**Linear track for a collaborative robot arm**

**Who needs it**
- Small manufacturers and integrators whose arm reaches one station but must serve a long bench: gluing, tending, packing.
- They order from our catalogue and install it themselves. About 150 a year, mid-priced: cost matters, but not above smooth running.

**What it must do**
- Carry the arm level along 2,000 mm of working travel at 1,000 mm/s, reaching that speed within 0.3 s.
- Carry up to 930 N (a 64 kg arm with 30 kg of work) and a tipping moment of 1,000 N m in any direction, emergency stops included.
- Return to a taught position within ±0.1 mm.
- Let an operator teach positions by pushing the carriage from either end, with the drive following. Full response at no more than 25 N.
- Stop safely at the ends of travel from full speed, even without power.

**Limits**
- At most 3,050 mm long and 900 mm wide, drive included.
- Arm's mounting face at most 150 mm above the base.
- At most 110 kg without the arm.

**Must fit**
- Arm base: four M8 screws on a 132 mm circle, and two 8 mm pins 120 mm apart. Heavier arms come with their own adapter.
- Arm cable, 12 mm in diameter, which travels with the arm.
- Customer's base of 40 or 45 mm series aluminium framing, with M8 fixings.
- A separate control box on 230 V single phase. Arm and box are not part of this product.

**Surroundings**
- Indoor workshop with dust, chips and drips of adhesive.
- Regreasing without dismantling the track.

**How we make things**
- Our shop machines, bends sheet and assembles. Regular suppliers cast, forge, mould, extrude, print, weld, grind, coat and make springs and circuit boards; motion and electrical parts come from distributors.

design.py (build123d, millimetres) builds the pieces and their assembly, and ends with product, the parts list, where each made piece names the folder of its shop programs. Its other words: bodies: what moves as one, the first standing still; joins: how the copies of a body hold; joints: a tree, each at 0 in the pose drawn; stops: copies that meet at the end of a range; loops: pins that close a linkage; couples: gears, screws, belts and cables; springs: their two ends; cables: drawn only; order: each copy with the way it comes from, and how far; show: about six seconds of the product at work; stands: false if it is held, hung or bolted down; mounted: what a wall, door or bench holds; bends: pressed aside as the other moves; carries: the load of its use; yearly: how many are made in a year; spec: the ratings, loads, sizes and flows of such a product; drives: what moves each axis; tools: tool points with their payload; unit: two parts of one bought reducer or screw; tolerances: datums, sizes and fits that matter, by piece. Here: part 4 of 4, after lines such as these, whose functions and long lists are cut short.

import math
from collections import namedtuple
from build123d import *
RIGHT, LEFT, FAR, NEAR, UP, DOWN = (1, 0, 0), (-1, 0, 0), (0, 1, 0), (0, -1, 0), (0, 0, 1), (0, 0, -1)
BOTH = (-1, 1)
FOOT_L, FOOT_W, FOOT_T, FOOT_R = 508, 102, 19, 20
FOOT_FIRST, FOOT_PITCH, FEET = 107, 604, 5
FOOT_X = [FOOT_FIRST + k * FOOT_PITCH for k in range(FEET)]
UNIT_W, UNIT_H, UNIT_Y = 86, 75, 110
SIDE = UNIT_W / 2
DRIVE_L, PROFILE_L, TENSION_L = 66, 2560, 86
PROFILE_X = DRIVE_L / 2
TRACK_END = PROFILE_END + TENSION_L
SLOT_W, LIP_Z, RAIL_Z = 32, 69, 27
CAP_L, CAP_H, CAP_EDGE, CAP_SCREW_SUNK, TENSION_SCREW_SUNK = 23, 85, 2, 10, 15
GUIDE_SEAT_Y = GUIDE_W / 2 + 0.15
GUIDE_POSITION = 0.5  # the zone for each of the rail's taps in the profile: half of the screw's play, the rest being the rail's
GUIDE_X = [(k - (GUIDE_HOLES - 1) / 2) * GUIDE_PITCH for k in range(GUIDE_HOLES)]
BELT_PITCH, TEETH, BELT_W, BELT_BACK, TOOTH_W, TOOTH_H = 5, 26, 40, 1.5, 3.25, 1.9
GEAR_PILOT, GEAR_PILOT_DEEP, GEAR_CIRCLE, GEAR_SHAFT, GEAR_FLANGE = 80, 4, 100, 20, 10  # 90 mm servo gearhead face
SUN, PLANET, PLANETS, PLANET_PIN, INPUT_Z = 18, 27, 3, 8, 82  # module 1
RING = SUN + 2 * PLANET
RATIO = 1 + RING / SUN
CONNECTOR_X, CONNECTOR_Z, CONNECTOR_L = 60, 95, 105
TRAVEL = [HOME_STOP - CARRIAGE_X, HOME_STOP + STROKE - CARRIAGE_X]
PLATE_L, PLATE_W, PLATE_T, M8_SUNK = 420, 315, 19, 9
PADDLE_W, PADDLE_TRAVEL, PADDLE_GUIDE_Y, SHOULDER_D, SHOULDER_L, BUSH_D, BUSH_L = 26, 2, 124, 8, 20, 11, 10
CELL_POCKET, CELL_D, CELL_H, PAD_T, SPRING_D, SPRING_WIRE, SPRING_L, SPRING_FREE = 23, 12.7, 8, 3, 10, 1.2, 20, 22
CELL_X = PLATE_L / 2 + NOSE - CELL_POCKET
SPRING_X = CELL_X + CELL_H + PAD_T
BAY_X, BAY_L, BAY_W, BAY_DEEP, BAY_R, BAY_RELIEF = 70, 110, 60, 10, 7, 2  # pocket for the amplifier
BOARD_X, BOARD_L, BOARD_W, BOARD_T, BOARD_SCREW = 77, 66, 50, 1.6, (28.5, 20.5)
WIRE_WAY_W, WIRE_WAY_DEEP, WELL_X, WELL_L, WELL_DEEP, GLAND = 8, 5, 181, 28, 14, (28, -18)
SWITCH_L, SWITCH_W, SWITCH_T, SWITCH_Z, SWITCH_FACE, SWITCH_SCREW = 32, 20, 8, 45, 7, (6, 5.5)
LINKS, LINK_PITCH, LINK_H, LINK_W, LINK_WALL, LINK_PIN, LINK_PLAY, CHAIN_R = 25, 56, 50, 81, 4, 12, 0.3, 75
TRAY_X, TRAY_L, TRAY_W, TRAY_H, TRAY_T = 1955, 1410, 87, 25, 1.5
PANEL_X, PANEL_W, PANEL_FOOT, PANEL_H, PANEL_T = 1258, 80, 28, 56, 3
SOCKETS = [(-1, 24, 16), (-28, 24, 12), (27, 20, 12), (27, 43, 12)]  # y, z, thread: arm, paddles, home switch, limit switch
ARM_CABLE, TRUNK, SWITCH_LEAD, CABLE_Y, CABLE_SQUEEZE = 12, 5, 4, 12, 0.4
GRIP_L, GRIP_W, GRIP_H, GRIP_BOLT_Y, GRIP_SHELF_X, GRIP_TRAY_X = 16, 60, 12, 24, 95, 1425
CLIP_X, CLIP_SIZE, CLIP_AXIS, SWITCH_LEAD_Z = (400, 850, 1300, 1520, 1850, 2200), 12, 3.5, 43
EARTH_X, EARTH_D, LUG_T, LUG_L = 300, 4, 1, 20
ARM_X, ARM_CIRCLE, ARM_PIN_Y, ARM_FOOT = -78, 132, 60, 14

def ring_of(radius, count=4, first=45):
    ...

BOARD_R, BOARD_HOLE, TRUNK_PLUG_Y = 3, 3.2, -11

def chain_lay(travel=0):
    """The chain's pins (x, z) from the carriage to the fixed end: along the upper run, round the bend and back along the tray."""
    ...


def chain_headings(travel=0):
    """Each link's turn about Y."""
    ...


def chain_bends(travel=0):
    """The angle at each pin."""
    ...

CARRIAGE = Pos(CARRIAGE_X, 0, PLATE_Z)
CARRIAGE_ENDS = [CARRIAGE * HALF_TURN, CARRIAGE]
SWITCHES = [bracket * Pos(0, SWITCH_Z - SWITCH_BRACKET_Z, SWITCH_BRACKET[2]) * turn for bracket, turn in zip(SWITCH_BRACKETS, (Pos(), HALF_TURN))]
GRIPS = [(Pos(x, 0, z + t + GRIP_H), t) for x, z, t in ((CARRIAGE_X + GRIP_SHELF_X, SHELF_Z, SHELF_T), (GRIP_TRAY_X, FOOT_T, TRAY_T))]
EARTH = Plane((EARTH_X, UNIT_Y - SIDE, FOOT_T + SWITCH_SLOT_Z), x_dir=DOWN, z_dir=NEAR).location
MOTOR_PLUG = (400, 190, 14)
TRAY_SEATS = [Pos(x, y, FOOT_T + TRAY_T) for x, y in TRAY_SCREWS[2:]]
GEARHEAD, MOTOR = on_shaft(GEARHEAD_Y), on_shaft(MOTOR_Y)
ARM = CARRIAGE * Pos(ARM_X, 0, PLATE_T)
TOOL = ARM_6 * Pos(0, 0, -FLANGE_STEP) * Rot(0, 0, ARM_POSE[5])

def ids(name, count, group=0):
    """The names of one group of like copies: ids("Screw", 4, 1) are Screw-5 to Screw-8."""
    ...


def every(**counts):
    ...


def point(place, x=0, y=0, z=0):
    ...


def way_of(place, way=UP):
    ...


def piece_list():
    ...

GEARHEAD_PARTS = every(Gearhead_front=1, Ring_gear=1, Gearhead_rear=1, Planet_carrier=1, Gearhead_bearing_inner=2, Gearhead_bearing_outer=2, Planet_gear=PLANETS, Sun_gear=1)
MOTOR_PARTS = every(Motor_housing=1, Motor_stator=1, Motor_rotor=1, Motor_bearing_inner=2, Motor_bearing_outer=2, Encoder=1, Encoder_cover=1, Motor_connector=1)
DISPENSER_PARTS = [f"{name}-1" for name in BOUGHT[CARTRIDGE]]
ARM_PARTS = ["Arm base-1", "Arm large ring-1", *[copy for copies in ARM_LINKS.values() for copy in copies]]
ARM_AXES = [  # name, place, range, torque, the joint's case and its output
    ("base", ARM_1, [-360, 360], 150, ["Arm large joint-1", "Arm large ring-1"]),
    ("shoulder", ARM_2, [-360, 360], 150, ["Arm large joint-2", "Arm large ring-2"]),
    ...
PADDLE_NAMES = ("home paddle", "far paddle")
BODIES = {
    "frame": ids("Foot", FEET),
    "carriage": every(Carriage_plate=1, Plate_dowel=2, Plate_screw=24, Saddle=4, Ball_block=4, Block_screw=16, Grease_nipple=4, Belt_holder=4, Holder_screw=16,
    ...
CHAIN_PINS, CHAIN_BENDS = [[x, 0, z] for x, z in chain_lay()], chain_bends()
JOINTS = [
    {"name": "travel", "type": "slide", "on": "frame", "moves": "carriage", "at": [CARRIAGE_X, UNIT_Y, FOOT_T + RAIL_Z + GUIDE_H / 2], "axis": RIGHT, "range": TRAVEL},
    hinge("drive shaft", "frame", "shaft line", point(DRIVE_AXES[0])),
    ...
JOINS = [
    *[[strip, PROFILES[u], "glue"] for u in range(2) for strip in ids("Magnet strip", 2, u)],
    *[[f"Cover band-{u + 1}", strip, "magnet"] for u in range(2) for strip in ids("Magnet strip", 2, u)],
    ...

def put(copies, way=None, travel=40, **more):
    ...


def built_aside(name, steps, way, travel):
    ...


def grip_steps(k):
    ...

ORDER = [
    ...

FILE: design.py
    put("Motor flange-1", FAR, 70), put("Adapter plate-1", FAR, 60), put(ids("Adapter screw", 4), FAR, 60),
    put(["Shaft hub-1", "Main spider-1", "Gearhead hub-1"], FAR), put("Coupling housing-1", FAR, 80), put("Gearhead plate-1", FAR), put(ids("Tie screw", 4), FAR, 100),
    put(GEARHEAD_PARTS, FAR, 60), put(ids("Main hub screw", 2), UP, 70),
    *[put(ids("Gearhead screw", 1, k), path=[[0, 26, 0], [x, 0, 0]]) for k, (x, _) in enumerate(ring_of(GEAR_CIRCLE / 2))],
    put(MOTOR_PARTS, FAR, 50), put(ids("Motor screw", 4), FAR, 190), put("Input hub screw-1", UP, 70), put("Motor plug-1", UP, 150),
    *built_aside("tray", [put("Chain tray-1"), put("Chain fixed end-1", UP), put(ids("Chain bolt", 2, 1), UP, 70), put(ids("Chain nut", 2, 1), DOWN),
                          *grip_steps(1)], UP, 100),
    put(ids("Lock washer M4", 2 + len(TRAY_SEATS))[2:], UP, 90), put(ids("Tray screw", len(TRAY_SEATS)), UP, 90),
    put("Socket panel-1", UP, 90), put(ids("Panel screw", 2), UP, 90),
    put(every(Arm_socket=1, Signal_socket=3), LEFT), put(every(Arm_socket_nut=1, Signal_socket_nut=3), RIGHT),
    put(ids("Chain bracket", 2), UP), put(ids("Lock washer M6", 4), UP, 90), put(ids("Bracket screw", 4), UP, 90), put("Chain shelf-1", UP, 50),
    put(ids("Shelf bolt", 2), NEAR), put(ids("Shelf bolt", 2, 1), FAR), put(ids("Shelf nut", 2), FAR, 20), put(ids("Shelf nut", 2, 1), NEAR, 20),
    put("Chain moving end-1", UP), put(ids("Chain bolt", 2), UP, 70), put(ids("Chain nut", 2), DOWN, 15), *grip_steps(0),
    *[put(f"Chain link-{k}", in_place="opened") for k in range(LINKS, 0, -1)],  # the chain comes joined, and its end links' cheeks spring over the pins
    put(ARM_PARTS, UP, 100), *[put(ids("Arm screw", 1, k), path=[[0, 0, 32], [0, y, 0]]) for k, (_, y) in enumerate(ring_of(ARM_CIRCLE))],
    put(DISPENSER_PARTS, way_of(TOOL, DOWN), 30), put(ids("Tool screw", 4), way_of(TOOL, DOWN)),
]


def through_chain(y):
    """A cable's way through the middle of every link, from its grip on the carriage to its grip in the tray."""
    places = [Pos(x, y, z) * Rot(0, heading, 0) for (x, z), heading in zip(chain_lay(), chain_headings())]
    return [*[["carriage", point(GRIPS[0][0], s * GRIP_L / 2, y), RIGHT] for s in BOTH],
            *[[f"link {k + 1}", point(at, LINK_PITCH / 2), way_of(at, RIGHT)] for k, at in enumerate(places)],
            *[["frame", point(GRIPS[1][0], -s * GRIP_L / 2, y), LEFT] for s in BOTH]]


def at_socket(k):
    return ["frame", [PANEL_X + 14, SOCKETS[k][0], FOOT_T + TRAY_T + SOCKETS[k][1]], LEFT]


def on_carriage(x, y, z, way):
    return ["carriage", point(CARRIAGE, x, y, z), way]


def load_cell_cable(s):
    way, board_edge = (-s, 0, 0), BOARD_X + s * BOARD_L / 2
    return [on_carriage(s * CELL_X, 0, PLATE_T / 2, way), on_carriage(s * (CELL_X - 6), 0, PLATE_T / 2, way), on_carriage(s * (WELL_X - WELL_L / 2), 0, 3, way),
            on_carriage(BAY_X + s * BAY_L / 2, 0, 3, way), on_carriage(board_edge, 0, BAY_DEEP - BOARD_T - 2, way)]


def through_clips(places, way):
    return [["frame", [x, UNIT_Y - SIDE - CLIP_AXIS, SWITCH_LEAD_Z], way] for x in places]


CABLES = [
    {"d": 11, "finish": "orange rubber", "through": [
        ["frame", point(MOTOR, CONNECTOR_X, 0, CONNECTOR_Z - CONNECTOR_L), NEAR], ["frame", [FOOT_FIRST - 15, 270, 32], [0.4, -1, -0.2]],
        ["frame", [FOOT_FIRST + 90, MOTOR_PLUG[1], 24], [1, 0, -0.1]], ["frame", list(MOTOR_PLUG), RIGHT]]},
    {"d": EARTH_D, "finish": "#8fb82e plastic", "through": [  # it runs on beside the motor's cable to the box's earth bar
        ["frame", point(EARTH, LUG_L, 0, CLIP_AXIS), DOWN], ["frame", [EARTH_X, UNIT_Y - SIDE - CLIP_AXIS, FOOT_T], DOWN],
        ["frame", [EARTH_X, UNIT_Y - SIDE + 13, 3], FAR], ["frame", [EARTH_X + 20, UNIT_Y + SIDE, 3], [1, 1, 0]],
        ["frame", [MOTOR_PLUG[0], MOTOR_PLUG[1] - 5, MOTOR_PLUG[2] - 6], RIGHT]]},
    {"d": ARM_CABLE, "finish": "black rubber", "through": [
        ["carriage", point(ARM, 86, 0, ARM_FOOT + 8), RIGHT], on_carriage(47, CABLE_Y / 2, PLATE_T + 37, [1, 0.3, 0.8]), *through_chain(CABLE_Y), at_socket(0)]},
    {"d": TRUNK, "finish": "grey rubber", "through": [  # its jacket ends in the gland, and only the four cores and the drain wire bend to the board
        on_carriage(BOARD_X - BOARD_L / 2, TRUNK_PLUG_Y, BAY_DEEP - BOARD_T - 3, LEFT), on_carriage(*GLAND, BAY_DEEP + 2, UP), on_carriage(*GLAND, PLATE_T + 30, UP),
        *through_chain(-CABLE_Y), at_socket(1)]},
    *[{"d": 2.5, "finish": "grey rubber", "through": load_cell_cable(s)} for s in BOTH],
    {"d": SWITCH_LEAD, "finish": "grey rubber", "through": [
        ["frame", point(SWITCHES[0], SWITCH_L / 2 + 8, 0, SWITCH_T / 2), RIGHT], *through_clips(CLIP_X[:3], RIGHT),
        ["frame", [FOOT_X[2] + 25, TRAY_W / 2, 49], NEAR], at_socket(2)]},
    {"d": SWITCH_LEAD, "finish": "grey rubber", "through": [
        ["frame", point(SWITCHES[1], SWITCH_L / 2 + 8, 0, SWITCH_T / 2), LEFT], *through_clips(CLIP_X[:2:-1], LEFT),
        ["frame", [FOOT_X[2] + 85, TRAY_W / 2, 50], [-1, -0.3, 0.1]], at_socket(3)]},
]

SHOW_STEP, SHOW_STEPS = 12.5, 96


def run_to(travel):
    bends = chain_bends(travel)
    return {"move": {"travel": travel, **{f"chain {k}": bends[k] - CHAIN_BENDS[k] for k in range(1, LINKS + 1)}}, "seconds": 0.02, "steady": True}


def show():
    run = [run_to(k * SHOW_STEP) for k in range(SHOW_STEPS + 1)]
    reach = {"base": -80, "shoulder": 62, "elbow": -12, "wrist 1": 50, "wrist 2": 15, "wrist 3": 60}
    return [{"move": reach, "seconds": 1.2}, *run[1:], {"move": dict.fromkeys(reach, 0), "seconds": 1.2}, *run[-2::-1]]


# One full-length jig drills all the taps for the ball rail, from the rail's shoulder and the profile's drive end.
PROFILE_TOLERANCES = {"general": "ISO 2768-mK", "datums": [[PROFILE_L / 2, 0, RAIL_Z], [PROFILE_L / 2, GUIDE_SEAT_Y, RAIL_Z + 1], [0, 0, 2.5]],
                      "features": [{"at": [PROFILE_L / 2 + x, 0, RAIL_Z - 3], "d": 5, "position": GUIDE_POSITION} for x in GUIDE_X]}
TURN_PER_MM = 360 / (TEETH * BELT_PITCH)
product = {
    "name": "Seventh-axis track for a collaborative arm",
    "yearly": 150,
    "pieces": piece_list(),
    "bodies": BODIES,
    "joins": JOINS,
    "joints": JOINTS,
    "stops": [
        {"joint": "travel", "at": TRAVEL[0], "between": ["Saddle-1", "Buffer-1"]},
        {"joint": "travel", "at": TRAVEL[1], "between": ["Saddle-2", "Buffer-3"]},
        *[{"joint": name, "at": 0, "between": [f"Paddle-{k + 1}", f"Shoulder screw-{2 * k + 1}"]} for k, name in enumerate(PADDLE_NAMES)],
        *[{"joint": name, "at": PADDLE_TRAVEL, "between": [f"Paddle-{k + 1}", "Carriage plate-1"]} for k, name in enumerate(PADDLE_NAMES)],
    ],
    "loops": [{"between": ["link 1", "carriage"], "at": CHAIN_PINS[0], "axis": FAR}],
    "couples": [
        {"follows": "drive shaft", "drive": "travel", "ratio": TURN_PER_MM, "between": ["Drive pulley-1", "Belt holder-1"], "belt": "Belt-1"},
        *[{"follows": f"idler {u}", "drive": "drive shaft", "between": [f"Idler-{u}", f"Drive pulley-{u}"], "belt": f"Belt-{u}"} for u in (1, 2)],
        {"follows": "motor", "drive": "drive shaft", "ratio": RATIO, "between": ["Sun gear-1", "Planet carrier-1"], "unit": True},
        *[{"follows": f"planet {k + 1}", "drive": "drive shaft", "ratio": -RING / PLANET, "between": [f"Planet gear-{k + 1}", "Planet carrier-1"], "unit": True}
          for k in range(PLANETS)],
    ],
    "bends": [[f"Cover band-{u + 1}", copy] for u in range(2)
              for copy in ids("Saddle", 2, u) + ids("Saddle end", 4, u) + ids("Lift roller", 4, u) + ids("Roller pin", 4, u) + ids("Wiper", 4, u)],

    "springs": [{"copy": f"Paddle spring-{k + 1}", "from": ["carriage", point(at, SPRING_X, 0, PLATE_T / 2)], "to": [name, point(at, SPRING_X + SPRING_L, 0, PLATE_T / 2)]}
                for k, (name, at) in enumerate(zip(PADDLE_NAMES, CARRIAGE_ENDS))],
    # Travel: 2.8 N m x 5 x 0.9 on a pitch radius of 20.7 gives 600 N; the drive limits the peak to the shaft's 30 N m. 1,000 mm/s is 2,300 rpm.
    "drives": [{"joint": "travel", "by": ["Motor stator-1", "Motor rotor-1"], "rated": 600, "peak": 1450, "speed": 1000},
               *[{"joint": name, "by": by, "rated": torque, "peak": torque, "speed": 180, "brake": True} for name, _, _, torque, by in ARM_AXES]],
    "tools": [{"on": "Arm tool flange-1", "at": point(TOOL), "payload_kg": 5}],
    # The supplies, the servo drive and the two-channel stop circuit, which cuts the drive's torque and the arm, stand in control boxes of their own.
    #   Motor: 3 x 230 V, 4 A rated and 12 A peak, from the servo drive. Orange hybrid cable: 4 x 1.5 mm2 with earth, and a pair for the encoder. No brake.
    #   Earth: the motor's case by its cable, and the rail that carries it by a 4 mm2 wire on a screw of its own. Breaker and fuses are in the box.
    #   24 V, 0.5 A from the track's box, by the three M12 sockets:
    #     home switch and limit switch, 15 mA each, 3 x 0.25 mm2, to two inputs of the drive;
    #     amplifier board, 25 mA behind its own fuse, shielded 4 x 0.14 mm2 (AWG 26) through the chain to a five-pole plug; it returns both paddle forces to the drive's analogue inputs.
    #   5 V, 12 mA from the amplifier board: the two load cells, each by four cores to its own keyed four-pole plug.
    #   48 V, 12 A and the arm's bus from the arm's controller, by the M16 socket and the black cable through the chain.
    "cables": CABLES,
    "tolerances": {"Rail profile": PROFILE_TOLERANCES, "Switch rail profile": PROFILE_TOLERANCES},
    "order": ORDER,
    "show": show() if __name__ == "__main__" else [],
    "carries": [{"on": ["Carriage plate-1"], "newtons": 930}],  # the heaviest arm, 64 kg, with its 30 kg
    "stands": False,
    "mounted": ids("Foot", FEET),
    "spec": {"grams": 106500,
             "size": [TRACK_END + PROFILE_X + 2 * CAP_L, None, None], "mates": [["Carriage plate-1", "PCD 132"]]},
}
